**Product**
An overhead handling manipulator with a hybrid drive (compressed air and electric). It picks up a complete car exhaust, carries it along and across the line, and lowers it to its place.

**Who needs it, and why**
- Car plants, where two people now lift a long, awkward part at every cycle.
- One worker should place it, under power or by hand.

**Performance**
- Rated load: 300 kg at the tool flange, gripper included.
- Any load up to that must float without the worker adjusting anything.
- Travel: at least 900 mm along the line, 500 mm across, 500 mm in height.
- Speed: at least 0.8 m/s in travel, 0.2 m/s in lift.
- Height held within 2 mm.
- Drives off, one person keeps it rolling with at most 200 N.

**The work**
- Exhaust of 18 kg with a 60 mm pipe and a silencer of 270 x 144 mm with 60 mm corners.
- Holding points 1,720 mm apart; the pipe's axis lies 140 mm below the silencer's middle.

**Site**
- Hangs from hall steel with fixing points every 1,000 mm; nothing stands on the floor under it.
- Width at most 2.4 m. Raised and empty, at most 2.7 m from the steel to the lowest point.
- Machine mass at most 350 kg.
- 230 V AC, 13 A, with a connected load of 2,350 W; air at 0.8 MPa.
- Indoors, shift work.

**Safety**
- If power or air fails, the load stays up, the work stays gripped and travel stops.
- A stop button at the load.

**Business**
- 60 machines a year, mid-priced for plant equipment; uptime matters more than the last saving.
- We are a small builder of special machines. No moulds or casting patterns at this volume, and a small team of fitters builds each machine.

---

**What has to be carried, and stopped**

The flange carries 300 kg. I allow 20 kg for the moving part of the lift, so the vertical load is 320 × 9.81 = 3.1 kN. With a bridge of 84 kg, a carriage of 72 and a lift of 50, about 500 kg moves along the line.

The hard case is sideways: a stop with the load fully lowered, where the column must hold a long pendulum stiff.

**Two girders under two runways**

A single girder would be lighter, but a lowered load that brakes along the line would twist it. Two bridge rails 810 mm apart take that moment as a pair of vertical forces. Two runways, 1,720 mm apart, carry the bridge.

The bridge rail's length follows from the travel: 600 mm of stroke, 874 mm over the trolleys, 40 mm of buffers and 456 mm of end stops make 1,970 mm. The runways, at 2,470 mm, give 1,100 mm.

All four rails are one 90 x 120 extrusion in 6063. Each trolley has four axles. The outer two roll on the flanges; the inner two stand 9 mm higher and catch the ribs above if a trolley lifts.

**Air holds, the servo places**

A servo lifting everything at 0.25 m/s needs 3.14 kN × 0.25 = 785 W at the rack, and must hold the full weight all shift. Air alone floats it but does not stop at a height. So air carries the weight and a 450 W servo positions it.

An 80 mm bore with a 20 mm rod has 4,712 mm² under the piston. It needs 0.67 MPa for the rated load and gives 3.7 kN at 0.78 MPa. A 63 mm bore would give only 2.2 kN and leave the servo holding about 950 N all shift.

The cylinder is 710 mm long. Stood on the carriage it would not fit, because the frame's top is only 496 mm below the hall steel. It therefore hangs inside the moving slider, with 2 mm of air around its 86 mm body. That calls for a round cylinder built to order.

It hangs on a 10 kN ring load cell, so the controller sees what the air carries and adds the servo's share from its current. If the cell breaks, its hub lands on the housing's floor after 0.3 mm.

**Getting the servo's force to the rack**

Through 30:1 and a 24-tooth pinion of module 2, the servo gives 1.43 × 30 × 0.85 / 0.024 = 1.5 kN at 251 mm/s. At 1.5 times rated torque the gearbox sees 54.7 N·m against its 55. The efficiency of 0.85 is assumed; at 0.9 it would see 57.9, so the maker's figure has to set the controller's torque limit.

A pinion directly on the rack would put the gearbox inside the column wall. A 43-tooth idler carries the drive outside. A shim under the gear bracket sets the backlash.

**A column that is open on one corner**

The idler must reach the rack, and a fitter must reach the rod coupling, so the column cannot be a closed tube. Its front right corner is open for the lower 722 mm. To keep it from spreading, the left wall is 20 mm thick and the three whole slanted walls 12.7 mm.

Left bare, that corner would put gears, rack and front rollers within reach of anyone beside the machine. A guard of folded 2 mm aluminium, 760 mm high, closes it at the front and on the right. Its welded floor follows the slider, its lid meets the column, and four standoffs carry it. The gear bracket's web rises 5 mm above the idler and covers the gears from behind.

Grooved rollers at two heights, 470 mm apart, run on hardened 10 mm shafts in the slider. In its weaker direction a travel wheel slips at about 700 N. With each drive limited to that, a stop along the line reaches 1,400 / 500 = 2.8 m/s². With the load 1.16 m below the lower rollers, one of them takes 300 × 2.8 × 1.63 / 0.47 = 2.9 kN. Across the line only 420 kg moves, so a stop reaches 3.3 m/s² and puts about 1.7 kN along the axis of each lower roller; to be tested.

**Wheels that let go**

Hand travel needs drives that release anywhere along the rail. A rack along each rail would have to find its teeth again; a friction wheel simply drops. Each 92 mm wheel has a polyurethane tyre and sits on a rocker, pressed up by a spring cylinder through a toggle. Air pulls the knee back 10 mm and the wheel drops about 7 mm.

The 750 N spring gives 1,160 N on the rail. Each motor, through 15:1, pulls 1.43 × 15 × 0.9 / 0.046 = 420 N at 963 mm/s. Two wheels per axis give 840 N, or 1.7 m/s² before rolling losses. Full speed takes about 0.6 s.

**Holding a long exhaust**

The beam is 50 mm square tube with a 5 mm wall in S355. With the whole rating taken as work, 147 kg falls on the pipe clamp. At the post that is 147 × 9.81 × 0.88 = 1,270 N·m on about 8,700 mm³ beside the cable slot, or roughly 150 MPa against a yield of 355.

Flat friction jaws would depend wholly on grip, so both clamps reach under the work. The pipe pads press at 1.14 kN each, 50° below horizontal, and bear 2 × 1,140 × sin 50° = 1.75 kN, or 178 kg, without friction. The silencer's hooks, with rubber pads, bear 180 kg at a friction of 0.4. Check valves hold both clamps shut without air.

**What sixty a year allows**

Long aluminium members are sawn from extrusions; column and slider justify their own dies. Most flat pieces are laser-cut, covers are folded, and shaped blocks are milled. Wheels and axles are turned. The gripper frame is welded and powder coated; rails, slider and covers are anodised.

Motors, gearboxes, cylinders, valves, controls, bearings and shock absorbers are bought. One servo type serves all five drives, so one spare covers them.

**Lines, assembly and service**

Fourteen lines cross from carriage to bridge in one energy chain; three go on to the runway in a second. One hose and one cable hang in a loop to the slider's foot and part at a keyed plug, so the gripper comes off as a unit.

The frame closes around the dowelled column. Slider, rollers and weighing head follow, then travel units, controls and lift drive. The rails run over the trolleys, the end trucks run into the runways, and gripper, covers and guard go on last. Jaw pads and wheel tyres are the expected wear parts.

**Check against the brief**

- Rated load: air has 3.7 kN against 3.1 kN; met on force. The silencer clamp needs its friction at the full rating; the 18 kg exhaust is far below that. Proof load to be tested.
- Floating any load: the cell and regulator provide for it; to be tested.
- Travel: 1,100, 600 and 600 mm to the buffers; met.
- Speed: 0.96 and 0.25 m/s at rated motor speed; met in travel. Lifting the full load that fast also takes 4,712 mm² × 0.25 m/s = 1.2 l/s of air at 0.67 MPa through the regulator; to be tested.
- Height within 2 mm: to be tested. I estimate that the rack mesh opens 0.5 mm at rated force, which is 2 × 0.5 × tan 20° = 0.36 mm of lost motion. That is the price of the open column.
- Hand force: about 100 N if rolling takes 2% of the weight; to be tested.
- Exhaust: both clamps are shaped to its sections and stand 880 + 840 = 1,720 mm apart, with the pipe's axis 198 - 58 = 140 mm below the silencer's middle; met.
- Hall steel: three suspensions per runway, 1,000 mm apart; met along the runways. Whether it has points 1,720 mm apart across them must be asked of the buyer; if not, the runways need cross-beams above them.
- Width 2.08 m and height 2.40 m: met.
- Mass: my budget was 280 kg and the pieces add up to about 316. Under 350, to be weighed with the fall arrester, roller caps, rack protection and worker's handle and controls named below.
- Connected load: five motors make 2,250 W and the controls about 40, before brakes and losses. The controller therefore holds the five drives together to an intake of 2,200 W, which leaves 150 W for the 24 V supply's 120 and its losses; to be tested. Staying within 13 A takes a power factor of 2,350 / (230 × 13) = 0.79. That isn't shown for the drives; below it, the supply needs a corrector.
- Supply failure: the rod lock holds 5 kN against 3.1, so the load stays up; met on ratings. Springs engage the wheels and motor brakes hold them, but from full speed these also take 500 × 0.963² / 2 = 232 J; the maker's limit has to be checked, stopping distance to be tested. Check valves keep the jaws shut on trapped air alone. How long it grips is to be tested; if it leaks too soon, the clamps need a lock.
- Stop button: on the gripper's valve box; met.
- One worker, under power or by hand: missed. The model has no handle at the load yet, nor controls for travel, lift and jaws; both have to be added to the gripper.
- Shift work: the life of rollers, tyres and beam has to be worked out from the buyer's cycles per shift.
- Price: not costed.

Four weak spots remain:

- **End stops.** With the carriage at one end of the bridge, about 325 kg bears on that runway. A full-speed hit then puts 325 × 0.963² / 2 + 700 × 0.05 = 186 J on its 200 J absorber. But stopping in 50 mm means 9.3 m/s², and with the load fully lowered that is nearly 10 kN on a lower roller. So the controller slows down over the last 300 mm: the drives' rated 840 N stop 500 kg in 500 × 0.963² / (2 × 840) = 0.28 m. In hand travel the wheels are off the rail, and I estimate 0.2 s for the springs to press them on, or another 0.19 m at that speed. There the controller releases the air 500 mm before the end, and later if the machine rolls slower. The motors then slow it, because the motor brakes are made for holding; both to be tested before release.
- **Broken piston rod.** The servo brake holds 1.5 × 30 / 0.024 = 1.9 kN of the 3.1. From full height about 750 J would reach the catch block; unproven. The slider needs a fall arrester of its own, hung from the carriage and rated for the 320 kg. That need is missed. Its place on the carriage, the way of its rope to the slider, the drop before it locks and its pull on the frame have to be worked out.
- **Rear rollers.** The guard covers the front ones. Those at the rear turn in windows of the column's wall, which leave about 7 mm above and below each roller, and a fingertip still fits in. They need caps before anyone works beside the machine. That need is missed: the caps' shape has to be worked out around the cables and the riser.
- **Rack below the guard.** Fully lowered, the slider carries about 600 mm of bare rack out under the guard's floor. As it rises, the teeth run back in 5 mm from the floor's edge and can draw in a glove or a fingertip, and the slider's foot ends 11 mm under that floor. Both places need protection before anyone works beside the machine. That need is missed: a bellows would have to fold into those 11 mm, and a flap that stops the lift needs its room and the stopping distance worked out.

The model that follows has no arrester, roller caps, rack protection or worker's handle and controls yet, and is not to be released without them.

design.py (build123d, millimetres) builds the pieces and their assembly, and ends with product, the parts list, where each made piece names the folder of its shop programs. Its other words: bodies: what moves as one, the first standing still; joins: how the copies of a body hold; joints: a tree, each at 0 in the pose drawn; stops: copies that meet at the end of a range; loops: pins that close a linkage; couples: gears, screws, belts and cables; cables: drawn only; order: each copy with the way it comes from, and how far; show: about six seconds of the product at work; stands: false if it is held, hung or bolted down; mounted: what a wall, door or bench holds; part_of: the larger machine; yearly: how many are made in a year; spec: the ratings, loads, sizes and flows of such a product; drives: what moves each axis; tools: tool points with their payload; tolerances: datums, sizes and fits that matter, by piece. Part 1 of 5:

FILE: design.py
"""Hybrid drive handling manipulator: a bridge and a carriage on crane rails, an air-balanced servo lift, an exhaust gripper."""
from collections import defaultdict
from math import acos, atan2, cos, degrees, dist, pi, radians, sin, tan

from build123d import *


# ---------------------------------------------------------------- sizes
# Crane rail; heights are from its underside
RAIL_W, RAIL_H, RAIL_WALL, RAIL_SLOT = 90, 120, 4, 20
TRACK_Z, RIB_Z, WEB_Z, HANGER_LIP_Z = 15, 69, 88, 113
RAIL_Y, RAIL_Z, RAIL_START = 405, 1982, -935
RUNWAY_X, RUNWAY_Z = -810, 2216
BRIDGE_L = 1970
BRIDGE_MID = RAIL_START + BRIDGE_L / 2
RUNWAY_MID, RUNWAY_L, SUSPENSION_PITCH = 450, 2470, 1000
SUSPENSION_SCREWS, SUSPENSION_W, SUSPENSION_H, CEILING_T, CEILING_SINK = [(-25, 0), (25, 0)], 80, 70, 20, 11
STOP_L, STOP_W, STOP_H, STOP_Z, STOP_FROM_END = 70, 60, 50, 42.5, 50
STOP_HOLES = [(x, z) for x in (15, 55) for z in (-14, 14)]
DAMPER_D, DAMPER_L, DAMPER_STROKE, DAMPER_CAP, DAMPER_TIP = 25, 125, 50, 12, 178  # shock absorber; its tip is from the stop's back
FEED_FROM_END, FEED_Z = 120, 104

# Energy chains; each line has a lane, and these are their diameters
FEED_LINES, TRUCK_LINES, LANE = (8, 5, 8), (6, 5, 6, 5, 3), 10  # mains, stop circuit, air; motor, encoder, air, reader, sensor
CHAIN_LINES = (*FEED_LINES, *TRUCK_LINES, *TRUCK_LINES, 3)
EARTH_LANE = len(CHAIN_LINES) - 1
CHAIN_H, CHAIN_END_L, CHAIN_EAR, CROSS_CHAIN_R, LONG_CHAIN_R = 30, 30, 4, 125, 63
CROSS_CHAIN_X, LONG_CHAIN_X, LONG_CHAIN_Y = (-310, -505), -729, (30, 480)  # lower and upper end; upper and lower end
COMB_X, COMB_Z, COMB_T = -680, 2146, 6
TROUGH_FROM_END, TROUGH_L, TROUGH_W, TROUGH_T, TROUGH_SLOT_L = 300, 1640, 72, 2, 8
TROUGH_SCREWS = [(TROUGH_FROM_END + 20 + 400 * k, FEED_Z) for k in range(5)]

# Trolley; heights are from the rail's underside
TROLLEY_X, TROLLEY_HALF, TROLLEY_T = 340, 97, 10
WHEEL_D, WHEEL_W, WHEEL_IN, WHEEL_COLLAR, WHEEL_PITCH, UPLIFT = 44, 22, 14, 8.3, 46, 9
AXLE_D, AXLE_HALF = 15, 22
AXLES = [(k * WHEEL_PITCH / 2, TRACK_Z + WHEEL_D / 2 + UPLIFT * (abs(k) == 1)) for k in (-3, -1, 1, 3)]
GUIDE_X, GUIDE_Z, TROLLEY_SKIRT_Z = 72, 7, -16
LOAD_PIN_D, LOAD_PIN_Z = 16, -24
BUFFER_D, BUFFER_H = 20, 20
HANGER_Z, HANGER_H, HANGER_FOOT, HANGER_FLOOR, HANGER_SCREWS = -52, 46, 10, 8, (-20, 20, 60)
EAR_SCREW_X, EAR_SCREW_Z = 14, -13

# Friction drive under a rail: (x, z) from the middle of the rail's underside
SPAN, SIDE_T, PIN_D = 74, 8, 12
DRIVE_D, DRIVE_W, DRIVE_BACK, TYRE_T, TYRE_SQUEEZE, CAP_RECESS = 92, 78, 22, 6, 0.3, 10
# The rocker turns on an upper spacer, close under the rail, so that the wheel's pull hardly changes its load.
DRIVE_AT, ROCKER_AT, FORK_AT, SWITCH_AT = (122, TYRE_SQUEEZE - DRIVE_D / 2), (256, -32), (5, -143), (-225, -137)
SPACERS = [(s * x, z) for s in (-1, 1) for x, z in (ROCKER_AT, (275, -134))]
TOGGLE_L, TOGGLE_LEAN, SWITCH_STROKE = 65, 32, 10
# Round cylinders with a rear eye: body length, start and length of the bore, start and length of the piston, air ports
EYE_BORE, EYE_ROD, EYE_SENSOR = 50, 20, 80
SWITCH_BODY = dict(length=103, room=(26, 84), piston=(88, 16), ports=(111,))
SPREADER_BODY = dict(length=138, room=(52, 74), piston=(92, 24), ports=(32, 146))
KNEE_AT = (FORK_AT[0] - TOGGLE_L * sin(radians(TOGGLE_LEAN)), FORK_AT[1] + TOGGLE_L * cos(radians(TOGGLE_LEAN)))
NOSE_AT = (FORK_AT[0], 2 * KNEE_AT[1] - FORK_AT[1])
ROCKER_W, MOTOR_PLATE_T, KNEE_SPAN, EYE_W, EYE_REACH = 48, 12, 48.6, 31.4, 34
MOTOR_PLATE_SCREWS = [(x, -114) for x in (92, 122, 152)]
READER_X, READER_T, TAPE_START, TAPE_Z = -88, 8, 170, 78
READER_FEET, READER_SCREWS = ([(READER_X + x, z) for x in (-14, 14)] for z in (-141, -16))

# Servo, and gearboxes: square, output flange to input axis, output axis to motor flange, pilot, bolt circle, screw, shaft, shoulder, shaft end, its thread, key
SERVO_W, SERVO_SHAFT_L, STATOR_L, BRAKE_L, ENCODER_L = 60, 30, 85, 35, 25
SERVO_FLUTES = [(x, side * SERVO_W / 2) for x in (-11, 11) for side in (-1, 1)]
TRAVEL_BOX = dict(size=80, back=100, reach=95, pilot=60, circle=88, screw=6, shaft=22, shoulder=14, end=56, centre=8, key=6)
LIFT_BOX = dict(size=62, back=97, reach=42, pilot=50, circle=70, screw=5, shaft=16, shoulder=5, end=32.5, centre=5, key=5)
TRAVEL_RATIO, LIFT_RATIO = 15, 30
SERVO_NM, SERVO_RPM = 1.43, 3000  # 450 W
BALANCE_MPA, VALVE_MPA, SWITCH_SPRING_N = 0.78, 0.6, 750

# Frames of 40 x 120 and 40 x 80 profile, slot 8
CELL, CORE_D, SLOT_LIP, SLOT_SEAT = 40, 6.8, 4, 13
FRAME_Z, FRAME_TOP, BEAM_Y, END_BEAM_Y, CROSS_X = 1810, 1930, 97, 445, -145
FRAME_MID, FRAME_HALF = (FRAME_Z + FRAME_TOP) / 2, TROLLEY_X - CELL / 2
TIE_Z, POST_X = RAIL_Z - 8, RUNWAY_X - CELL / 2
POST_H = RUNWAY_Z + HANGER_Z - TIE_Z

# Column and slider
COLUMN_HALF, COLUMN_FLAT, COLUMN_WALL, COLUMN_PAD = 65, 41, 5, 11
SPINE_X, SPINE_T = -81, 20  # the thick left wall ties the front rollers to the rear ones
INNER_FLAT = 34  # three thick slanted walls keep the open column from spreading at rollers and rack
CHANNEL_MOUTH, CHANNEL_FLOOR = 16, 3  # half widths of the channels that clear the guide shafts
COLUMN_Z, COLUMN_TOP, WINDOW_TOP = 731, 1880, 1453
GUSSET_T, GUSSET_Z = 12, 1655
GUSSET_SCREWS = [(x, z) for x in (-35, -23, 23, 35) for z in (1672, 1755)]
GUSSET_BOLTS = [(x, FRAME_MID + z) for x in (-100, 100) for z in (-CELL, CELL)]
# Dowels at the column's top, shut in by the main beams, take its tilting moment against the screws
GUSSET_DOWELS, GUSSET_DOWEL_D, GUSSET_DOWEL_L = [(x, COLUMN_TOP - 20) for x in (-28, 28)], 10, 20
FLANGE_Z, FOOT_T, SLIDER_L, SLIDER_BORE, SLIDER_D = 689, 12, 1160, 90, 98
SLIDER_Z = FLANGE_Z + FOOT_T
SLIDER_PORTS = [(37, 37), (-37, 37), (-37, -37), (51, 2)]
SLIDER_WINDOW_L, SLIDER_CAP_T, SHAFT_RIB, SHAFT_LIP = 330, 12, 18, 2.5
DUCT, DUCT_WALL = (13, 42, -47.5), 4  # left, right and front side of the slider's hose duct
SHAFT_D, SHAFT_Y, ROLLER_D, ROLLER_W, ROLLER_REACH, ROLLER_Z = 10, 53, 35, 15.9, 20.65, (772, 1242)
BLOCK_BACK, BLOCK_T, BLOCK_H, ROLLER_GAP = -46, 20, 80, 4
BLOCK_EDGE = -ROLLER_W / 2 - ROLLER_GAP
BLOCK_SCREWS, BLOCK_DOWELS = ([(-28, -z), (-28, z)] for z in (26, 12))
ECCENTRIC, ROLLER_BOLT_L = 0.75, 68  # a key in the head of a roller's bolt takes the play out of the guide
CLAMP_H, CLAMP_PITCH, SIDE_LANE, BACK_LANE = 11, 16, 10, 26  # cable clamps
SIDE_CLAMPS, BACK_CLAMPS = [(SIDE_LANE, z) for z in (1480, 1270, 1030)], [(BACK_LANE, z) for z in (1470, 1130)]
LIFT_BUFFERS = [(-38, -59.5), (-38, 59.5)]
STROKE, STROKE_LEFT, OVERRUN = 600, 10, 15  # the piston has the overrun left when either buffer is met
CATCH_T, CATCH_W, CATCH_H, CATCH_SINK, CATCH_SCREWS = 10, 50, 75, 10, [(0, 12.5 + 25 * k) for k in range(3)]
CATCH_Z = SLIDER_Z + SLIDER_L + STROKE_LEFT - STROKE - BUFFER_H - CATCH_H

# Lift gears
MODULE, IDLER_TEETH, PINION_TEETH, BACKLASH, PINION_SWING = 2, 43, 24, 0.1, 11
RACK_X, RACK_BACK, RACK_Y, RACK_W, RACK_TEETH, RACK_BELOW = 57, 47, -10, 20, 130, 28
PITCH = pi * MODULE
IDLER_AT = (RACK_X + MODULE * IDLER_TEETH / 2, 890)
CENTRES = MODULE * (IDLER_TEETH + PINION_TEETH) / 2
PINION_AT = (IDLER_AT[0] + CENTRES * sin(radians(PINION_SWING)), IDLER_AT[1] - CENTRES * cos(radians(PINION_SWING)))
RACK_Z = IDLER_AT[1] - (RACK_BELOW + 0.5) * PITCH
RACK_SCREWS, RACK_DOWELS = ([(RACK_BACK + 4, RACK_Z + k * PITCH) for k in teeth] for teeth in (range(8, 123, 19), (17, 36)))  # each under a tooth
IDLER_W, PINION_W, RING_T, WEB_Y, WEB_T, BRACKET_T = 18, 20, 2, -9.5, 12, 10
PINION_HUB_D, PINION_HUB_L, STUD_SEAT_D, STUD_PRESS = 30, 8, 24, 0.05
SHIM_T = 0.5  # under the gear bracket; chosen from 0.2 to 0.8 to set the rack's backlash
BRACKET_X, BRACKET_ENDS = COLUMN_HALF + SHIM_T, (-118, 112)
BRACKET_SCREWS = [(28, z) for z in (782, 882, 935, 988)]

# Balance cylinder and weighing head
CYLINDER_TOP, CYLINDER_BORE, CYLINDER_D, CAP_L, PISTON_L, ROD_D = 1890, 80, 86, 25, 30, 20
LOCK_D, LOCK_L, LOCK_GRIP, LOCK_CIRCLE = 72, 118, 58, 50
CYLINDER_L = STROKE + 2 * OVERRUN + PISTON_L + 2 * CAP_L
PISTON_TOP = CYLINDER_TOP - CAP_L - OVERRUN - STROKE_LEFT
COUPLING_TOP, DRAWBAR_TOP, DRAWBAR_CIRCLE = 902, 802, 46
HUB_H, HUB_FLANGE, HUB_SQUARE, HUB_CIRCLE, HUB_BORE, DISC_T = 35, 14, 50, 43, 30, 8
HUB_RING_D, HUB_RING_W, HUB_RING_DEPTH = 35, 1.5, 0.3
TOP_PLATE_T, TOP_PLATE_SCREWS = 12, [(x, y) for x in (-72, 72) for y in (-BEAM_Y, BEAM_Y)]
HOUSING_W, HOUSING_H, HOUSING_FLOOR, LID_T, LID_SQUARE = 124, 44, 8, 2, 104
HOUSING_Z = FRAME_TOP + TOP_PLATE_T
HOUSING_SCREWS = [(x, y) for x in (-50, 50) for y in (-30, 30)]
LOAD_CELL_H, LOAD_CELL_CIRCLE, OVERLOAD_GAP = 16, 50, 0.3  # overloaded or broken, the cell's hub lands on the housing's floor

COVER_T, COVER_Y, COVER_FLAT, COVER_BEVEL, ROOF_Z = 2, 490, 455, 27, 2110
WALL_X = 374
COVER_END = [(406, 324), (WALL_X, 292)]
COVER_OPEN_X, COVER_OPEN_Y = -330, 213
TRAY_SCREWS = [(-TROLLEY_X, -380), (-TROLLEY_X, 0), (-TROLLEY_X, 380), (TROLLEY_X, 260), (TROLLEY_X, 400), (-200, BEAM_Y)]
ENTRY_Y, ENTRY_Z, ENTRY_MARGIN = 85, 2070, 15  # cable entry in the left wall
CROSS_CHAIN_Y, SHELF_Z = ENTRY_Y + EARTH_LANE * LANE / 2, ROOF_Z + 2 * CROSS_CHAIN_R
TROUGH_Z = SHELF_Z - 2 * LONG_CHAIN_R
ROOF_POSTS = [(-TROLLEY_X, -190), (-TROLLEY_X, 250), (-112, BEAM_Y), (TROLLEY_X, 262)]
SHROUD, SHROUD_Z, RIM_T, RIM_W = [(-140, -92), (-140, 140), (110, 140)], 1502, 15, 20
# The guard closes the column's open corner; the gear bracket's web fills the window in its rear flange
GUARD, GUARD_Z, GUARD_TOP = [(-66, -52), (-66, -102), (160, -102), (160, 2), (67, 2)], 724, 1480
GUARD_WINDOW = [(60, 769), (78, 769, 3), (78, 788, 3), (148, 788, 3), (148, 943, 3), (78, 943, 3), (78, 1005, 3), (60, 1005)]
GUARD_SCREWS = [(-25, 850), (-25, 1160), (-25, 1467), (28, 1467)]

# Controls under the roof
DECK_T, DEVICE_L, DEVICE_EAR, CONTROL_X, AIR_X = 6, 140, 3, -240, 225
DECK_Z = FRAME_TOP + DECK_T
DRIVES_Y, SUPPLY_Y, CONTROLLER_Y, WEIGHING_BOARD_Y = (-62, -16, 30, 76, 122), -108, 185, -170
# Width, height, edge radius and rows of sockets of each unit
DEVICES = {"Servo drive": (42, 85, 3, 2), "Power supply": (40, 60, 3, 1), "Safety controller": (74, 70, 3, 4), "Pressure regulator": (40, 50, 3, 1),
           "Valve terminal": (42, 36, 3, 2), "Clamp valve terminal": (42, 36, 3, 2), "Air reservoir": (54, 60, 26, 1), "Air filter": (44, 60, 10, 1), "Feed box": (50, 35, 3, 1)}
SOCKETS_X, SOCKET_PITCH, SOCKET_H = (-54, -18, 18, 54), 18, 8
AIR_Y = {"Pressure regulator": 102, "Valve terminal": 148, "Air reservoir": 200, "Air filter": 254}
DECK_SCREWS = [(CROSS_X, -40), (CROSS_X, 54), (TROLLEY_X, 100), (TROLLEY_X, 180)]
# An earth screw for each wire
DECK_EARTHS, WALL_EARTH, ROOF_EARTH = [(-TROLLEY_X, y) for y in (-165, -115, -65, -15)], (-87, 2040), (-300, -37)
BRIDGE_EARTH, RUNWAY_EARTH, LUG_T, LUG_L = (-555, 290), (FEED_FROM_END + 140, FEED_Z), 2, 16
BOARD_L, BOARD_W, BOARD_T, STANDOFF_H = 80, 56, 1.6, 10
BOARD_HOLES = [(x, y) for x in (-35, 35) for y in (-23, 23)]
WEIGHING_PLUGS = dict(controller=(-20, -19), cell=(20, -19))
VALVE_PLUGS = dict(controller=(12, -19), valves=(-20, -19), stop=(-19, 19), pipe=(-2, 19), silencer=(20, 19))

# Gripper
TUBE, TUBE_WALL, BEAM_HALF, BEAM_Z, PLATE_T = 50, 3, 1010, 318, 10
BEAM_WALL = 5
SADDLE_PORT_W, SADDLE_PORT_L = 18, 26  # the cable way under the post, where the beam bends most, is narrow and lies along it
BEAM_TOP, BEAM_UNDER = BEAM_Z + TUBE / 2, BEAM_Z - TUBE / 2
BEAM_SLOTS, SLOT_W = [-888, -688, -488, -288, 312, 512], 10
BEAM_HOLES = [(y, z) for y in (85, 125, 165) for z in (-10, 10)]
TOOL_POST_Z, TOOL_POST_TOP = BEAM_TOP + PLATE_T, FLANGE_Z - PLATE_T
POST_SLOTS, POST_SLOT_L, RIB_T = (62, 162, 262), 66, 6
FLANGE_W, FLANGE_BOLTS, FLANGE_DOWELS = 116, [(x, y) for x in (-19, 19) for y in (-46, 46)], [(-50, 0), (46, -44)]
RISER_AT, RISER_L, RISER_BELOW, TOOL_SOCKET_L, TOOL_PLUG_L = (-62, 98), 630, 12, 22, 45
STRAP_X = 33
SADDLE_BOLTS = [(x, y) for x in (-STRAP_X, STRAP_X) for y in (-42, 42)]
BOX_Y, BOX_W, BOX_L, BOX_H, SHEET_T, PAD_T, BASE_T = -275, 180, 300, 95, 1.5, 8, 10
BOX_Z = BEAM_TOP + PAD_T
BOX_PORTS, BOX_SCREWS, BOX_VALVES_X, BOX_BOARD_AT = (-115, 115), (-70, 70), 50, (-50, 40)
LID_SCREWS_Y, LID_SCREWS_X, STOP_BUTTON_AT = (-120, 120), (-65, 65), (-80, 55)

# Pipe clamp: (x, z) from the middle between the jaws' pivots
PIPE_CLAMP_AT, PIPE_D, PIPE_Z = (0, -880, 127), 60, -69
JAW_X, JAW_TOP, JAW_T, JAW_GAP, JAW_HUB, PAD_ANGLE = 63, (-5, 75), 8, 11, 18, 50
PAD_SCREWS, REST_SCREWS = [(8, -100), (-14, -101)], [(-20, -3), (20, -3)]
HEAD_Z, HEAD_T, STUDS = 146, 20, [(x, y) for x in (-STRAP_X, STRAP_X) for y in (-56, 4)]
# Shut, the links stand 20 degrees short of straight, and each pad presses under the pipe with 1.1 kN.
CROSSHEAD_X, CROSSHEAD_Z, CROSSHEAD_H, LINK_PIN_D, PIPE_STROKE = 19, 61, 20, 8, 28
COMPACT_BORE, COMPACT_ROD, COMPACT_W, COMPACT_L, COMPACT_SQUARE = 50, 20, 62, 63, 48  # short-stroke cylinder
PIPE_RESERVE = 7  # stroke left to grip a thin pipe

# Silencer clamp: (y, z) from the beam's axis
SILENCER_CLAMP_AT, HOOK_Y, HOOK_T, HOOK_ARM, SYNC_ARM, SILENCER_STROKE = (0, 840, BEAM_Z), 150, 20, 80, 30, 40
SILENCER_W, SILENCER_H, SILENCER_R, SILENCER_Z, HOOK_PAD_T = 270, 144, 60, -120, 4
DOUBLER_T, DOUBLER_SCREWS, HOOD_SCREWS = 8, [(-40, -37), (40, -37)], [(-95, -18), (95, 8)]
SYNC_T, SYNC_PIN_D, SYNC_PLAY = 6, 10, 0.5
HOOD_W, HOOD_L, HOOD_TOP, HOOD_SIDE, HOOD_END = 139, 346, 114, 150, 62
HOOD_PORT_Y, CABLE_PORT_D = 760, 25

CLEARANCE = {3: 3.4, 4: 4.5, 5: 5.5, 6: 6.6, 8: 9, 10: 11, 12: 13.5}
COUNTERBORE = {5: 9.5, 6: 11, 8: 15, 10: 18}
COARSE = {3: 0.5, 4: 0.7, 5: 0.8, 6: 1, 8: 1.25, 10: 1.5, 12: 1.75, 16: 2}
RUN, PRESS, TIGHT = 0.04, 0.03, 0.02  # off a running shaft, onto a pressed one, and off the seat of a dowel or bearing
END_PLAY = 1.3  # of a clipped pin, for the plates' tolerance and coat
X, Y, Z = Vector(1, 0, 0), Vector(0, 1, 0), Vector(0, 0, 1)
CUT, KEEP = Mode.SUBTRACT, Mode.INTERSECT
LEAD_IN = 0.5
EDGE_BREAK = 0.3  # on milled edges, and on the cut edges of pieces that are too large to tumble
HOLE_TABLE, LEAD_INS = [], []  # diameter, mouth, way and depth of each hole; diameter, mouth and way of each lead-in


# ---------------------------------------------------------------- sketches and features
def polar(radius, angle, about=(0, 0)):
    return about[0] + radius * cos(radians(angle)), about[1] + radius * sin(radians(angle))


def bolt_circle(diameter, count=4, about=(0, 0), first=45):
    return [polar(diameter / 2, first + 360 * k / count, about) for k in range(count)]


def square(side):
    return [(x * side / 2, y * side / 2) for x in (-1, 1) for y in (-1, 1)]


def slope(a, b):
    return degrees(atan2(b[1] - a[1], b[0] - a[0]))


def rect(u0, u1, v0, v1, radius=0):
    return [(u0, v0, radius), (u1, v0, radius), (u1, v1, radius), (u0, v1, radius)]


def octagon(width, bevel, radius=0):
    a, b = width / 2, width / 2 - bevel
    return [(u, v, radius) for u, v in ((a, -b), (a, b), (b, a), (-b, a), (-a, b), (-a, -b), (-b, -a), (b, -a))]


def hexagon(flats):
    return bolt_circle(flats / cos(radians(30)), 6, first=0)


def mirrored(half):
    """A whole outline from its right half."""
    return [*half, *((-u, *rest) for u, *rest in reversed(half))]


def above(level, points):
    """Points given by their height in the machine, from a piece's own foot."""
    return [(u, z - level, *rest) for u, z, *rest in points]


def shifted(points, by):
    return [(u + by[0], v + by[1]) for u, v in points]


def outline(corners):
    """A sketch through corners (u, v) or (u, v, radius)."""
    points, turns = [Vector(c[0], c[1]) for c in corners], []
    for k, corner in enumerate(corners):
        here, radius = points[k], corner[2] if len(corner) > 2 else 0
        back, on = (points[k - 1] - here).normalized(), (points[(k + 1) % len(points)] - here).normalized()
        half = radians(back.get_angle(on)) / 2
        crown = here + (back + on).normalized() * (radius / sin(half) - radius) if radius else None
        turns.append((here + back * (radius / tan(half)), crown, here + on * (radius / tan(half))))
    edges = []
    for (start, crown, end), (following, _, _) in zip(turns, turns[1:] + turns[:1]):
        if crown is not None:
            edges.append(Edge.make_three_point_arc(start, crown, end))
        if (following - end).length > 1e-6:
            edges.append(Edge.make_line(end, following))
    return Face(Wire(edges))


def strip(path, thickness, radius):
    """Corners of a bent sheet's section; the metal lies to the left of the path, and radius is the inner one."""
    points, near, far = [Vector(*p) for p in path], [], []
    ways = [(b - a).normalized() for a, b in zip(points, points[1:])]
    for point, before, after in zip(points, ways[:1] + ways, ways + ways[-1:]):
        turn = before.cross(after).Z
        other = point + Z.cross(before + after) * (thickness / (1 + before.dot(after)))
        radii = (0, 0) if abs(turn) < 1e-9 else (radius + thickness, radius) if turn > 0 else (radius, radius + thickness)
        near.append((point.X, point.Y, radii[0]))
        far.append((other.X, other.Y, radii[1]))
    return near + far[::-1]


def on(axis, level, points=((0, 0),)):
    """Points of a face square to an axis: (y, z) for X, (x, z) for Y, (x, y) for Z."""
    return [Vector(level, u, v) if axis.X else Vector(u, level, v) if axis.Y else Vector(u, v, level) for u, v in points]


def prism(corners, axis, start, end, mode=Mode.ADD):
    """Extrudes a sketch along X, Y or Z."""
    plane = Plane.YZ if axis.X else Plane.XZ if axis.Y else Plane.XY
    extrude(Pos(axis * start) * (plane * outline(corners)), amount=end - start, dir=axis, mode=mode)


def turned(corners, mode=Mode.ADD):
    """Revolves a sketch of (radius, z) about Z."""
    revolve(Plane.XZ * outline(corners), axis=Axis.Z, mode=mode)


def seats(points, way):
    return [Location(Plane(origin=p, z_dir=way)) for p in points]


def bosses(diameter, points, way, length, mode=Mode.ADD):
    with Locations(*seats(points, way)):
        Cylinder(diameter / 2, length, align=(Align.CENTER, Align.CENTER, Align.MIN), mode=mode)


def holes(diameter, points, way, depth):
    HOLE_TABLE.extend((diameter, Vector(p), way, depth) for p in points)
    bosses(diameter, points, way, depth, CUT)


def reamed(diameter, points, way, depth, mouths=2):
    """Holes that fit, with a lead-in at each mouth."""
    holes(diameter, points, way, depth)
    chamfer_mouths(diameter, points, way, depth, mouths)


def chamfer_mouths(diameter, points, way, depth, mouths=2):
    for along, inward in ((0, way), (depth, -way))[:mouths]:
        rims = [Vector(p) + way * along for p in points]
        LEAD_INS.extend((diameter, p, inward) for p in rims)
        with Locations(*seats(rims, inward)):
            Cone(diameter / 2 + LEAD_IN, diameter / 2 - LEAD_IN, 2 * LEAD_IN, align=(Align.CENTER, Align.CENTER, Align.MIN), mode=CUT)


def tap_drill(size, pitch=None):
    return round(size - (pitch or COARSE[size]) + 0.01, 1)


def tapped(size, points, way, depth, pitch=None):
    """Blind threads, drilled three pitches deeper."""
    holes(size, points, way, depth)
    holes(tap_drill(size, pitch), points, way, depth + 3 * (pitch or COARSE[size]))


def counterbored(size, points, way, depth, sink):
    holes(CLEARANCE[size], points, way, depth)
    holes(COUNTERBORE[size], points, way, sink)


def break_sheet_edges(part, thickness):
    """Chamfers a sheet's cut outline on both sides."""
    normals = defaultdict(list)
    for face in part.faces():
        for edge in face.outer_wire().edges():
            normals[edge].append(face.normal_at(edge @ 0.5))
    sharp = [edge for edge, sides in normals.items() if sides[0].get_angle(sides[-1]) > 45]
    chamfer([edge for edge in sharp if abs(edge.length - thickness) > 0.001], EDGE_BREAK)


def break_sawn_ends(part, axis):
    faces = part.faces().sort_by(axis)
    chamfer(faces[0].edges() + faces[-1].edges(), EDGE_BREAK)


def tube_section(inner, outer, length, edge=0.5):
    a, b = inner / 2, outer / 2
    return [(a, edge), (a + edge, 0), (b - edge, 0), (b, edge), (b, length - edge), (b - edge, length), (a + edge, length), (a, length - edge)]


def ring(inner, outer, length, edge=0):
    with BuildPart() as part:
        turned(tube_section(inner, outer, length, edge) if edge else rect(inner / 2, outer / 2, 0, length))
    return part.part


def plate(corners, thickness, *drilled, fits=(), deburred=False):
    """A flat plate on z = 0 with groups of (diameter, points)."""
    with BuildPart() as part:
        prism(corners, Z, 0, thickness)
        for diameter, points in drilled:
            (reamed if diameter in fits else holes)(diameter, on(Z, 0, points), Z, thickness)
        if deburred:
            break_sheet_edges(part, thickness)
    return part.part


def link(length, width, thickness, hole):
    return plate(rect(-width / 2, length + width / 2, -width / 2, width / 2, width / 2), thickness, (hole, [(0, 0), (length, 0)]), fits=[LINK_PIN_D, SYNC_PIN_D])


def headed_pin(diameter, grip, head, groove, clip_t):
    r = (diameter - RUN) / 2
    end = grip + clip_t + 2.4
    with BuildPart() as part:
        turned([(0, -3), (head / 2 - 0.5, -3), (head / 2, -2.5), (head / 2, 0), (r, 0), (r, grip), (groove / 2, grip),
                (groove / 2, grip + clip_t + 0.1), (r, grip + clip_t + 0.1), (r, end - 0.6), (r - 0.6, end), (0, end)])
    return part.part


def gear_outline(teeth):
    """Involute teeth of 20 degrees; the first lies on +x."""
    pitch_r = MODULE * teeth / 2
    base_r, root_r, tip_r = pitch_r * cos(radians(20)), pitch_r - 1.25 * MODULE, pitch_r + MODULE

    def half_width(r):
        roll = acos(min(base_r / r, 1))
        return degrees((PITCH / 2 - BACKLASH) / (2 * pitch_r) + tan(radians(20)) - radians(20) - tan(roll) + roll)

    low = max(base_r, root_r)
    radii, edges = [low + (tip_r - low) * k / 4 for k in range(5)], []
    for k in range(teeth):
        middle, step = 360 * k / teeth, 360 / teeth
        rise, fall = ([polar(r, middle + side * half_width(r)) for r in radii] for side in (-1, 1))
        feet = [polar(root_r, middle + side * half_width(low)) for side in (-1, 1)]
        for flank, foot in zip((rise, fall), feet):
            edges += [Edge.make_three_point_arc(*flank[:3]), Edge.make_three_point_arc(*flank[2:])]
            if root_r < base_r:
                edges.append(Edge.make_line(foot, flank[0]))
        edges.append(Edge.make_three_point_arc(rise[-1], polar(tip_r, middle), fall[-1]))
        edges.append(Edge.make_three_point_arc(feet[1], polar(root_r, middle + step / 2), polar(root_r, middle + step - half_width(low))))
    return Face(Wire(edges))


def keyway_top(box):
    """DIN 6885 hub keyway, from the axis."""
    return box["shaft"] / 2 + box["key"] / 2 - 0.2


def folded_box(width, length, side, end):
    """A sheet with its top at z = 0 and four flanges folded down; the corners are relieved."""
    a, b, bend = width / 2, length / 2, 2 * SHEET_T
    prism(strip([(a, -side), (a, 0), (-a, 0), (-a, -side)], SHEET_T, SHEET_T), Y, bend + 0.5 - b, b - bend - 0.5)
    prism(strip([(b, -end), (b, 0), (-b, 0), (-b, -end)], SHEET_T, SHEET_T), X, bend + 0.5 - a, a - bend - 0.5)
    for s in (-1, 1):
        prism(rect(s * a, s * (a - SHEET_T), SHEET_T + 0.2 - b, b - SHEET_T - 0.2), Z, -side, -bend - 1)
        prism(rect(SHEET_T + 0.2 - a, a - SHEET_T - 0.2, s * b, s * (b - SHEET_T)), Z, -end, -bend - 1)


# ---------------------------------------------------------------- rails and frames
def rail(length, stop_side):
    """Crane rail along +x: running flanges, uplift ribs, four chambers and a hanger slot, drilled for a stop at each end."""
    w, i, s = RAIL_W / 2, RAIL_W / 2 - RAIL_WALL, RAIL_SLOT / 2
    prism(mirrored([(i, WEB_Z, 1), (i, RIB_Z + 4), (22, RIB_Z + 4, 1), (22, RIB_Z, 1), (i, RIB_Z), (i, TRACK_Z, 1), (s, TRACK_Z, 1), (s, 0, 1),
                    (w, 0, 1), (w, 11), (w - 1.5, 12), (w - 1.5, 19), (w, 20), (w, RAIL_H, 2), (9, RAIL_H), (9, HANGER_LIP_Z),
                    (17, HANGER_LIP_Z), (17, 98)]), X, 0, length)
    for side in (-1, 1):
        prism(rect(side * 21.5, side * i, WEB_Z + RAIL_WALL, RAIL_H - RAIL_WALL, 2), X, 0, length, CUT)
        prism(rect(side * 15, side * 39, 4, 9, 1.5), X, 0, length, CUT)
    stops = [(at, z) for x, z in shifted(STOP_HOLES, (STOP_FROM_END, STOP_Z)) for at in (x, length - x)]
    holes(CLEARANCE[8], on(Y, stop_side * w, stops), Y * -stop_side, RAIL_WALL)


def make_bridge_rail():
    with BuildPart() as part:
        rail(BRIDGE_L, 1)
        break_sawn_ends(part, Axis.X)
    return part.part


def make_runway():
    with BuildPart() as part:
        rail(RUNWAY_L, -1)
        holes(4, on(Y, RAIL_W / 2, ear_holes(FEED_FROM_END, FEED_Z) + [RUNWAY_EARTH] + TROUGH_SCREWS), -Y, RAIL_WALL)
        break_sawn_ends(part, Axis.X)
    return part.part


DAMPER_AT = (RAIL_W / 2 - RAIL_WALL, 0)


def make_end_stop():
    with BuildPart() as part:
        prism(rect(0, STOP_W, -STOP_H / 2, STOP_H / 2), X, 0, STOP_L)
        tapped(8, on(Y, 0, STOP_HOLES), Y, 19)
        holes(DAMPER_D, on(X, 0, [DAMPER_AT]), X, STOP_L)  # M25 x 1.5
    return part.part


def make_slot_plate():
    return plate(rect(-45, 45, -16, 16, 3), 12, (10, SUSPENSION_SCREWS))


def make_suspension_block():
    a = SUSPENSION_W / 2
    return plate(rect(-a, a, -a, a), SUSPENSION_H, (CLEARANCE[10], SUSPENSION_SCREWS))


def make_ceiling_plate():  # its top lies flat on the hall's steel, and takes four M12 bolts from below
    with BuildPart() as part:
        prism(rect(-40, 40, -90, 90, 6), Z, 0, CEILING_T)
        counterbored(10, on(Z, CEILING_T, SUSPENSION_SCREWS), -Z, CEILING_T, CEILING_SINK)
        holes(CLEARANCE[12], [(x, y, CEILING_T) for x in (-20, 20) for y in (-70, 70)], -Z, CEILING_T)
    return part.part


def chain_screws(lines, x, y):
    """The screws of a chain's end whose lanes run along x."""
    return [(x, y + side * (len(lines) * LANE / 2 + 7)) for side in (-1, 1)]


TROUGH_END = (RUNWAY_MID + RUNWAY_L / 2 - LONG_CHAIN_Y[1], LONG_CHAIN_X - RUNWAY_X)


def make_chain_trough(deburred=True):
    side, floor, r = RAIL_W / 2, TROUGH_Z - RUNWAY_Z - TROUGH_T, CLEARANCE[4] / 2
    with BuildPart() as part:
        prism(strip([(side, FEED_Z + 10), (side, floor), (side + TROUGH_W, floor), (side + TROUGH_W, floor + CHAIN_H)], TROUGH_T, 3), X, TROUGH_FROM_END, TROUGH_FROM_END + TROUGH_L)
        for x, z in TROUGH_SCREWS:
            prism(rect(x - TROUGH_SLOT_L / 2, x + TROUGH_SLOT_L / 2, z - r, z + r, r), Y, side, side + TROUGH_T, CUT)
        holes(CLEARANCE[4], on(Z, floor, chain_screws(FEED_LINES, *TROUGH_END)), Z, TROUGH_T)
        if deburred:
            break_sheet_edges(part, TROUGH_T)
    return part.part


def profile(cells, length):
    """Slot 8 profile along +z, 40 wide in x, with its cells along y."""
    half, centres = cells * CELL / 2, [(k - (cells - 1) / 2) * CELL for k in range(cells)]
    slot = mirrored([(-4.1, 0), (-4.1, SLOT_LIP), (-10, SLOT_LIP), (-10, 6.5), (-4.3, 12.2)])
    side = [(CELL / 2, -half, 3), *((CELL / 2 - d, c + t) for c in centres for t, d in slot), (CELL / 2, half, 3), *((-t, half - d) for t, d in slot)]
    prism(side + [(-u, -v, *r) for u, v, *r in side], Z, 0, length)
    holes(CORE_D, [(0, c, 0) for c in centres], Z, length)
    for c in centres[:-1]:
        prism(mirrored([(u, c + CELL / 2 + v) for u, v in ((7, -12.5), (12, -7.5), (17.5, -7.5), (17.5, 7.5), (12, 7.5), (7, 12.5))]), Z, 0, length, CUT)
    for u, v in square(2):
        prism(rect(u * 13, u * 17.5, v * (half - 7), v * (half - 2.5)), Z, 0, length, CUT)
    return [(0, c) for c in centres]


def tapped_profile(cells, length):
    cores = profile(cells, length)
    holes(8, on(Z, 0, cores), Z, 23)
    holes(8, on(Z, length, cores), -Z, 23)
    return cores


def make_main_beam():
    with BuildPart() as part:
        cores = tapped_profile(3, 2 * FRAME_HALF)
        holes(8.1, [(-CELL / 2, c, FRAME_HALF + CROSS_X) for _, c in cores], X, CELL)
    return part.part


def make_cross_piece():
    with BuildPart() as part:
        tapped_profile(3, 2 * BEAM_Y - CELL)
    return part.part


def make_cross_tie():
    with BuildPart() as part:
        tapped_profile(2, 2 * FRAME_HALF)
    return part.part


def make_end_beam():
    with BuildPart() as part:
        cores = profile(3, 2 * END_BEAM_Y)
        counterbored(8, [(CELL / 2, c, END_BEAM_Y + y) for _, c in cores for y in (-BEAM_Y, BEAM_Y)], -X, CELL, SLOT_SEAT)
        break_sawn_ends(part, Axis.Z)
    return part.part


POST_TIE_HOLES = [(CELL, CELL / 2), (CELL, 3 * CELL / 2)]
POST_RAIL_HOLES = [(RAIL_START + STOP_FROM_END + x - POST_X, RAIL_Z + STOP_Z + z - TIE_Z) for x, z in STOP_HOLES]


def make_bridge_post():
    with BuildPart() as part:
        holes(8, on(Z, POST_H, profile(3, POST_H)), -Z, 23)
        counterbored(8, on(X, CELL / 2, POST_TIE_HOLES + POST_RAIL_HOLES), -X, CELL, SLOT_SEAT)
        holes(COUNTERBORE[8], on(X, -CELL / 2, POST_TIE_HOLES + POST_RAIL_HOLES), X, SLOT_SEAT)
    return part.part


COMB_Y, COMB_SCREWS = FRAME_HALF + CELL + COMB_T, [(POST_X + k * CELL, COMB_Z) for k in (-1, 1)]
SHELF_SCREWS = chain_screws(CHAIN_LINES, CROSS_CHAIN_X[1], CROSS_CHAIN_Y) + [(x, y) for y, x in chain_screws(FEED_LINES, LONG_CHAIN_Y[0], LONG_CHAIN_X)]


def comb(radius, x=0):
    return rect(x - radius, x + (2 * len(TRUCK_LINES) - 1) * LANE + radius, -radius, radius, radius)


def make_cable_bracket(deburred=True):
    """A leg on the bridge's rear left post, folded into a shelf that carries the upper ends of both chains."""
    top, left, neck, right = SHELF_Z - COMB_Z, POST_X - 56, -578, -468
    with BuildPart() as part:
        prism(strip([(COMB_Y, top - 50), (COMB_Y, top), (COMB_Y - 50, top)], COMB_T, 9), X, neck, right)
        prism([(neck, top - 50), (neck, 70, 20), (RUNWAY_X + 60, 70, 6), (RUNWAY_X + 60, 24, 6), (left, 24, 6), (left, -24, 6), (right, -24, 6), (right, top - 50)],
              Y, COMB_Y - COMB_T, COMB_Y)
        prism([(neck, COMB_Y - 50), (neck, 280, 10), (COMB_X - 12, 280, 6), (LONG_CHAIN_X - 31, 120, 6), (LONG_CHAIN_X - 31, 10, 6), (COMB_X, 10, 6), (right, 55, 6), (right, COMB_Y - 50)],
              Z, top - COMB_T, top)
        prism(comb(7, COMB_X), Y, COMB_Y - COMB_T, COMB_Y, CUT)
        holes(CLEARANCE[8], on(Y, COMB_Y, above(COMB_Z, COMB_SCREWS)), -Y, COMB_T)
        holes(4, on(Z, top, SHELF_SCREWS + [BRIDGE_EARTH]), -Z, COMB_T)
        if deburred:
            break_sheet_edges(part, COMB_T)
    return part.part


def make_joint_plate():
    return plate(rect(-20, 20, -56, 56, 6), 6, (CLEARANCE[8], [(0, k * CELL) for k in (-1, 0, 1)]), (16, [(0, -20), (0, 20)]))


# ---------------------------------------------------------------- trolleys
def make_trolley_plate():
    lug = HANGER_Z + HANGER_FLOOR + 0.2
    with BuildPart() as part:
        prism(mirrored([(26, lug, 3), (30, TROLLEY_SKIRT_Z - 8, 10), (55, TROLLEY_SKIRT_Z, 20), (TROLLEY_HALF, TROLLEY_SKIRT_Z, 3), (TROLLEY_HALF, 72, 5)]),
              Y, -TROLLEY_T / 2, TROLLEY_T / 2)
        for x in (-GUIDE_X, GUIDE_X):
            prism(rect(x - 12, x + 12, GUIDE_Z - 5, GUIDE_Z + 5, 2), Y, -TROLLEY_T / 2, TROLLEY_T / 2, CUT)
        reamed(AXLE_D, on(Y, -TROLLEY_T / 2, AXLES), Y, TROLLEY_T)
        reamed(LOAD_PIN_D, [(0, -TROLLEY_T / 2, LOAD_PIN_Z)], Y, TROLLEY_T)
        reamed(6 - TIGHT, [(x, 0, TROLLEY_SKIRT_Z) for x in (-GUIDE_X, GUIDE_X)], Z, 41, mouths=1)
        tapped(5, [(TROLLEY_HALF, 0, STOP_Z)], -X, 12)
    return part.part


def make_axle():
    r, seat, groove = (AXLE_D + PRESS) / 2, 6.005, AXLE_HALF + 8.05  # 12 k5 seats for 6001 bearings; DIN 6799 grooves
    half = [(r, AXLE_HALF - 1), (r - 0.5, AXLE_HALF), (seat, AXLE_HALF), (seat, groove), (4.5, groove), (4.5, groove + 1.2), (seat, groove + 1.2),
            (seat, 33.4), (5.4, 34), (0, 34)]
    with BuildPart() as part:
        turned(half + [(u, -z) for u, z in reversed(half)])
    return part.part


def make_trolley_wheel():
    r, seat, floor = WHEEL_D / 2, 13.96, AXLE_HALF - WHEEL_IN  # press seat of a 6001 bearing
    with BuildPart() as part:
        collar = [(12, -WHEEL_COLLAR), (15, -WHEEL_COLLAR), (15, 0)]  # keeps the wheel on its bearing if the seat creeps
        turned([*collar, (r - 1.5, 0), (r, 1.5), (r, WHEEL_W - 1.5), (r - 1.5, WHEEL_W), (14.5, WHEEL_W), (seat, WHEEL_W - 0.5), (seat, floor), (12, floor)])
    return part.part


def make_load_pin():
    return headed_pin(LOAD_PIN_D, SPAN + 2 * SIDE_T + END_PLAY, 24, 12, 1.3)


HANGER_SLOT = rect(-32, 32, -TROLLEY_T / 2 - 0.6, TROLLEY_T / 2 + 0.6, 5)


def make_hanger():
    with BuildPart() as part:
        prism([(-SPAN / 2, 0), (76, 0), (76, HANGER_FOOT), (SPAN / 2, HANGER_FOOT), (SPAN / 2, HANGER_H), (-SPAN / 2, HANGER_H)], X, -CELL / 2, CELL / 2)
        prism(HANGER_SLOT, Z, HANGER_FLOOR, HANGER_H, CUT)
        holes(CLEARANCE[8], [(0, HANGER_SCREWS[2], 0)], Z, HANGER_FOOT)
        holes(CLEARANCE[8], [(0, y, HANGER_H) for y in HANGER_SCREWS[:2]], -Z, HANGER_H)
        holes(14, [(0, y, HANGER_H) for y in HANGER_SCREWS[:2]], -Z, HANGER_H - HANGER_FOOT)
        reamed(LOAD_PIN_D, [(0, -SPAN / 2, LOAD_PIN_Z - HANGER_Z)], Y, SPAN)
        for side in (-1, 1):
            tapped(6, [(x, side * SPAN / 2, EAR_SCREW_Z - HANGER_Z) for x in (-EAR_SCREW_X, EAR_SCREW_X)], Y * -side, 14)
    return part.part


# ---------------------------------------------------------------- friction drive
def make_side_plate(deburred=True):
    end, ear = TROLLEY_X + CELL / 2 + 2, HANGER_Z + HANGER_FOOT + 1
    upright = [(297, -158, 6), (297, ear, 5), (end, ear, 5), (end, -4, 8), (243, -4, 6), (243, -108, 6)]
    with BuildPart() as part:
        prism([*upright, (56, -108, 5), (48, -102, 5), (-243, -102, 6), *((-x, z, r) for x, z, r in reversed(upright[:-1]))], Y, 0, SIDE_T)
        ears = [(s * (TROLLEY_X - EAR_SCREW_X), EAR_SCREW_Z) for s in (-1, 1)]
        holes(CLEARANCE[6], on(Y, 0, SPACERS + [FORK_AT, SWITCH_AT] + ears + READER_FEET), Y, SIDE_T)
        holes(LOAD_PIN_D + 0.5, [(s * TROLLEY_X, 0, LOAD_PIN_Z) for s in (-1, 1)], Y, SIDE_T)
        holes(10, on(Y, 0, [(-190, -122), (279, -98), (-279, -98)]), Y, SIDE_T)
        if deburred:
            break_sheet_edges(part, SIDE_T)
    return part.part


def make_reader_bracket():
    return plate(rect(READER_X - 24, READER_X + 24, -152, -5, 5), READER_T, (6, READER_FEET), (CLEARANCE[6], READER_SCREWS))


def spacer_pin(length):
    r = (PIN_D - RUN) / 2
    with BuildPart() as part:
        turned([(0, 0), (r - 0.4, 0), (r, 0.4), (r, length - 0.4), (r - 0.4, length), (0, length)])
        tapped(6, on(Z, 0), Z, 14)
        tapped(6, on(Z, length), -Z, 14)
    return part.part


def make_pivot_pin():
    return spacer_pin(SPAN)


def make_knee_pin():
    return spacer_pin(KNEE_SPAN)


def make_short_sleeve():
    return ring(PIN_D + 0.2, 18, (SPAN - ROCKER_W) / 2 - 0.2)


def make_long_sleeve():
    return ring(PIN_D + 0.2, 18, (SPAN - EYE_W) / 2 - 0.2)


def make_rocker():
    (nx, nz), (px, pz) = NOSE_AT, ROCKER_AT
    with BuildPart() as part:
        prism([(nx - 16, nz + 16, 15), (nx - 16, nz - 16, 15), (32, nz - 16, 10), (32, -128, 8), (px + 13, -128, 40), (px + 13, pz + 13, 13),
               (px - 13, pz + 13, 13), (px - 13, -98, 12), (66, -98, 12), (66, nz + 16, 12)], Y, -ROCKER_W / 2, ROCKER_W / 2)
        reamed(PIN_D, on(Y, -ROCKER_W / 2, [NOSE_AT, ROCKER_AT]), Y, ROCKER_W)
        tapped(8, on(Y, ROCKER_W / 2, MOTOR_PLATE_SCREWS), -Y, 16)
    return part.part


def make_motor_plate():
    x = DRIVE_AT[0]
    with BuildPart() as part:
        prism([(x + u, z, 3) for u, z in mirrored([(45, -128), (45, -14), (35, -4)])], Y, 0, MOTOR_PLATE_T)
        reamed(TRAVEL_BOX["pilot"], on(Y, 0, [DRIVE_AT]), Y, MOTOR_PLATE_T)
        counterbored(6, on(Y, 0, bolt_circle(TRAVEL_BOX["circle"], about=DRIVE_AT)), Y, MOTOR_PLATE_T, 6)
        counterbored(8, on(Y, MOTOR_PLATE_T, MOTOR_PLATE_SCREWS), -Y, MOTOR_PLATE_T, 5)
    return part.part


FORK_GAP = rect(TOGGLE_L - 24, TOGGLE_L + 30, -EYE_W / 2 - 0.2, EYE_W / 2 + 0.2, 5.5)


def make_toggle_fork():
    with BuildPart() as part:
        prism(rect(-12, TOGGLE_L + 12, -12, 12, 12), Z, -ROCKER_W / 2, ROCKER_W / 2)
        prism(FORK_GAP, Y, -12, 12, CUT)
        reamed(PIN_D, on(Z, -ROCKER_W / 2, [(0, 0), (TOGGLE_L, 0)]), Z, ROCKER_W)
    return part.part


def make_toggle_link():
    return link(TOGGLE_L, 24, SIDE_T, CLEARANCE[6])


def make_rod_eye():
    with BuildPart() as part:
        prism([(-EYE_REACH, -12, 2), (12, -12, 12), (12, 12, 12), (-EYE_REACH, 12, 2)], Z, -EYE_W / 2, EYE_W / 2)
        reamed(PIN_D, on(Z, -EYE_W / 2), Z, EYE_W)
        tapped(16, on(X, -EYE_REACH), X, 18, 1.5)  # ISO 15552 rod thread of a 50 bore
    return part.part


def make_drive_hub():
    r, bore, floor, key = DRIVE_D / 2 - TYRE_T, TRAVEL_BOX["shaft"] / 2, DRIVE_W - CAP_RECESS, TRAVEL_BOX["key"]
    with BuildPart() as part:
        turned([(bore, 0.5), (bore + 0.5, 0), (r - 1, 0), (r, 1), (r, DRIVE_W - 1), (r - 1, DRIVE_W), (31, DRIVE_W), (31, floor), (bore, floor)])
        prism(rect(0, keyway_top(TRAVEL_BOX), -key / 2, key / 2), Z, 0, DRIVE_W, CUT)
    return part.part


def make_drive_tyre():
    return ring(DRIVE_D - 2 * TYRE_T + 0.1, DRIVE_D, DRIVE_W, 1)


def make_wheel_cap():
    return plate(rect(-26, 26, -26, 26, 26), 6, (CLEARANCE[TRAVEL_BOX["centre"]], [(0, 0)]), (7, bolt_circle(35, 6, first=30)))


# ---------------------------------------------------------------- column and slider
def make_gusset():
    with BuildPart() as part:
        prism(mirrored(above(GUSSET_Z, [(50, GUSSET_Z, 3), (118, FRAME_Z - 12, 3), (118, FRAME_TOP - 2, 3)])), Y, 0, GUSSET_T)
        counterbored(5, on(Y, 0, above(GUSSET_Z, GUSSET_SCREWS)), Y, GUSSET_T, 6)
        holes(CLEARANCE[8], on(Y, 0, above(GUSSET_Z, GUSSET_BOLTS)), Y, GUSSET_T)
        reamed(GUSSET_DOWEL_D, on(Y, GUSSET_T, above(GUSSET_Z, GUSSET_DOWELS)), -Y, GUSSET_T, mouths=1)
    return part.part


COLUMN_WINDOW = above(COLUMN_Z, [(-10, COLUMN_Z - 25, 10), (90, COLUMN_Z - 25, 10), (90, WINDOW_TOP, 10), (8, WINDOW_TOP, 10), (8, ROLLER_Z[1] + 30, 3), (-10, ROLLER_Z[1] + 30, 10)])
ROLLER_WINDOWS = [above(COLUMN_Z, rect(-10, 10, z - 22, z + 22, 6.5)) for z in ROLLER_Z]

def make_column():
    h, wall, pad, flat, spine = COLUMN_HALF, COLUMN_HALF - COLUMN_WALL, COLUMN_HALF - COLUMN_PAD, COLUMN_FLAT, SPINE_X + SPINE_T
    outside = [(h, flat), (flat, h), (-flat, h), (SPINE_X, SPINE_X + h + flat)]
    channel = [(CHANNEL_MOUTH, pad, 3), (CHANNEL_FLOOR, wall, 3), (-CHANNEL_FLOOR, wall, 3), (-CHANNEL_MOUTH, pad, 3)]
    inside = [*channel, (-INNER_FLAT, pad, 3), (spine, spine + pad + INNER_FLAT, 3)]
    right = [(45, -pad), (wall, 2 - flat), (wall, 17, 1), (pad, 17, 1), (pad, INNER_FLAT, 3), (INNER_FLAT, pad, 3)]
    with BuildPart() as part:
        prism([(x, y, 3) for x, y in outside] + [(x, -y, 3) for x, y in reversed(outside)], Z, 0, COLUMN_TOP - COLUMN_Z)
        prism([*right, *inside, *((x, -y, r) for x, y, r in reversed(inside))], Z, 0, COLUMN_TOP - COLUMN_Z, CUT)
        break_sawn_ends(part, Axis.Z)
        prism(COLUMN_WINDOW, Y, -h, 0, CUT)
        for window in ROLLER_WINDOWS:
            prism(window, Y, pad, h, CUT)
        for side in (-1, 1):
            holes(5, on(Y, side * h, above(COLUMN_Z, GUSSET_SCREWS)), Y * -side, COLUMN_PAD + 4)
            reamed(GUSSET_DOWEL_D - TIGHT, on(Y, side * h, above(COLUMN_Z, GUSSET_DOWELS)), Y * -side, COLUMN_PAD, mouths=1)
            for level in ROLLER_Z:
                holes(8, on(Y, side * h, above(COLUMN_Z - level, BLOCK_SCREWS)), Y * -side, COLUMN_PAD)
                reamed(6 - TIGHT, on(Y, side * h, above(COLUMN_Z - level, BLOCK_DOWELS)), Y * -side, COLUMN_PAD, mouths=1)
        holes(8, on(X, h, above(COLUMN_Z, BRACKET_SCREWS)), -X, COLUMN_PAD)
        catch = on(X, SPINE_X, above(COLUMN_Z - CATCH_Z, CATCH_SCREWS))
        counterbored(8, catch, X, SPINE_T, CATCH_SINK)
        chamfer_mouths(COUNTERBORE[8], catch, X, CATCH_SINK, mouths=1)
        tapped(4, on(X, SPINE_X, above(COLUMN_Z, SIDE_CLAMPS)), X, 8)
        holes(4, on(Y, h, above(COLUMN_Z, BACK_CLAMPS)), -Y, COLUMN_PAD)
        holes(6, on(Y, -h, above(COLUMN_Z, GUARD_SCREWS)), Y, COLUMN_PAD)
        tapped(5, on(Z, 0, LIFT_BUFFERS), Z, 12)
    return part.part


def make_catch_block():  # ends the down stroke, and holds the slider if rod or coupling part
    with BuildPart() as part:
        prism(rect(0, CATCH_T, -CATCH_W / 2, CATCH_W / 2), Z, 0, CATCH_H)
        holes(8, on(X, 0, CATCH_SCREWS), X, CATCH_T)
    return part.part


SLIDER_WINDOW = rect(SHAFT_RIB / 2 + 1, 70, -25, SLIDER_WINDOW_L, 10)


def slider_section(rolled, stock=0):
    """A closed tube with a hose duct. Stock lies on the rack's seat and in the grooves, whose lips stand straight until they are rolled over the shafts."""
    (left, right, front), groove = DUCT, SHAFT_D - 2 * stock
    with BuildSketch() as section:
        Circle(SLIDER_D / 2)
        RectangleRounded(SHAFT_RIB, 2 * (SHAFT_Y + SHAFT_LIP) + (0 if rolled else 0.3), 1)
        with Locations(*SLIDER_PORTS[:3]):
            Circle(8)
        add(outline(rect(30, 58, RACK_Y - stock, 12, 1)))
        add(outline(rect(30, RACK_BACK + stock, RACK_Y - RACK_W, 0)))
        add(outline([(0, front - DUCT_WALL), (right + DUCT_WALL, front - DUCT_WALL, 7), (right + DUCT_WALL, 0), (0, 0)]))
        Circle(SLIDER_BORE / 2, mode=CUT)
        add(outline(rect(left, right, front, 0, 3)), mode=CUT)
        add(outline(rect(RACK_BACK + stock, 70, -70, RACK_Y - stock)), mode=CUT)
        with Locations(*SLIDER_PORTS):
            Circle(CORE_D / 2, mode=CUT)
        with PolarLocations(SHAFT_Y, 2, start_angle=90):
            Circle(groove / 2, mode=CUT)
            if not rolled:
                Rectangle(SHAFT_D, groove, align=(Align.MIN, Align.CENTER), mode=CUT)
    return section.sketch


def make_slider(rolled=True):
    section = slider_section(rolled)
    with BuildPart() as part:
        extrude(section, amount=SLIDER_L, dir=Z)
        prism(SLIDER_WINDOW, Y, -COLUMN_HALF, RACK_Y - RACK_W, CUT)
        holes(8, on(Z, 0, SLIDER_PORTS), Z, 26)
        holes(8, on(Z, SLIDER_L, SLIDER_PORTS[:3]), -Z, 26)
        for diameter, depth in ((4, 12), (tap_drill(4), 26)):
            holes(diameter, on(Y, RACK_Y, above(SLIDER_Z, RACK_SCREWS)), Y, depth)
        reamed(4 - TIGHT, on(Y, RACK_Y, above(SLIDER_Z, RACK_DOWELS)), Y, 26, mouths=1)
    return part.part


def make_slider_cap():  # keeps the shafts in their grooves and lands on the catch; open over the hose duct
    rear = [(7, 56), (-7, 56), (-16, 52), (-34, 52), (SPINE_X + SPINE_T + 1.5, 26.5)]
    with BuildPart() as part:
        prism([(0, 0), (51, 24, 3), (51, 35, 3), (34, 52, 3), (16, 52, 3), *((x, y, 3) for x, y in rear), *((x, -y, 3) for x, y in reversed(rear))], Z, 0, SLIDER_CAP_T)
        bosses(SLIDER_BORE, on(Z, 0), Z, SLIDER_CAP_T, CUT)
        holes(CLEARANCE[8], on(Z, 0, SLIDER_PORTS[:3]), Z, SLIDER_CAP_T)
    return part.part


def make_guide_shaft():
    with BuildPart() as part:
        bosses(SHAFT_D, on(Z, 0), Z, SLIDER_L)
    return part.part


def make_roller_block():
    with BuildPart() as part:
        prism(rect(BLOCK_BACK, BLOCK_EDGE, -BLOCK_H / 2, BLOCK_H / 2, 2), Y, 0, BLOCK_T)
        counterbored(8, on(Y, BLOCK_T, BLOCK_SCREWS), -Y, BLOCK_T, 10)
        reamed(6, on(Y, BLOCK_T, BLOCK_DOWELS), -Y, BLOCK_T)
        holes(10.2, [(BLOCK_EDGE, SHAFT_Y + ROLLER_REACH - COLUMN_HALF, 0)], -X, BLOCK_EDGE - BLOCK_BACK)
    return part.part


def make_rack():
    flank, gap = tan(radians(20)), PITCH / 4 + BACKLASH / 2
    depths = [(MODULE, -1), (-1.25 * MODULE, -1), (-1.25 * MODULE, 1), (MODULE, 1)]
    teeth = [(x, (k + 0.5) * PITCH + side * (gap + x * flank)) for k in range(RACK_TEETH) for x, side in depths]
    back, length = RACK_BACK - RACK_X, RACK_TEETH * PITCH
    with BuildPart() as part:
        prism([(back, 0), (MODULE, 0), *teeth, (MODULE, length), (back, length)], Y, -RACK_W, 0)
        holes(CLEARANCE[4], on(Y, 0, shifted(RACK_SCREWS, (-RACK_X, -RACK_Z))), -Y, RACK_W)
        reamed(4, on(Y, -RACK_W, shifted(RACK_DOWELS, (-RACK_X, -RACK_Z))), Y, RACK_W, mouths=1)
    return part.part


def make_idler_gear():
    with BuildPart() as part:
        extrude(gear_outline(IDLER_TEETH), amount=IDLER_W, dir=Z)
        turned(IDLER_BORE, CUT)
    return part.part


IDLER_SEAT_D, PINION_R = 28 - TIGHT, LIFT_BOX["shaft"] / 2  # 28 N7 for a 6001 bearing
IDLER_SEAT = [(0, 0), (14.4, 0), (IDLER_SEAT_D / 2, 0.4), (IDLER_SEAT_D / 2, 8), (12.5, 8)]
IDLER_BORE = IDLER_SEAT + [(r, IDLER_W - z) for r, z in reversed(IDLER_SEAT)]
PINION_BORE = [(0, -PINION_HUB_L), (PINION_R + 0.4, -PINION_HUB_L), (PINION_R, 0.4 - PINION_HUB_L), (PINION_R, PINION_W), (0, PINION_W)]


def make_pinion():
    key = LIFT_BOX["key"]
    with BuildPart() as part:
        extrude(gear_outline(PINION_TEETH), amount=PINION_W, dir=Z)
        bosses(PINION_HUB_D, on(Z, 0), -Z, PINION_HUB_L)
        turned(PINION_BORE, CUT)
        prism(rect(0, keyway_top(LIFT_BOX), -key / 2, key / 2), Z, -PINION_HUB_L, PINION_W, CUT)
    return part.part
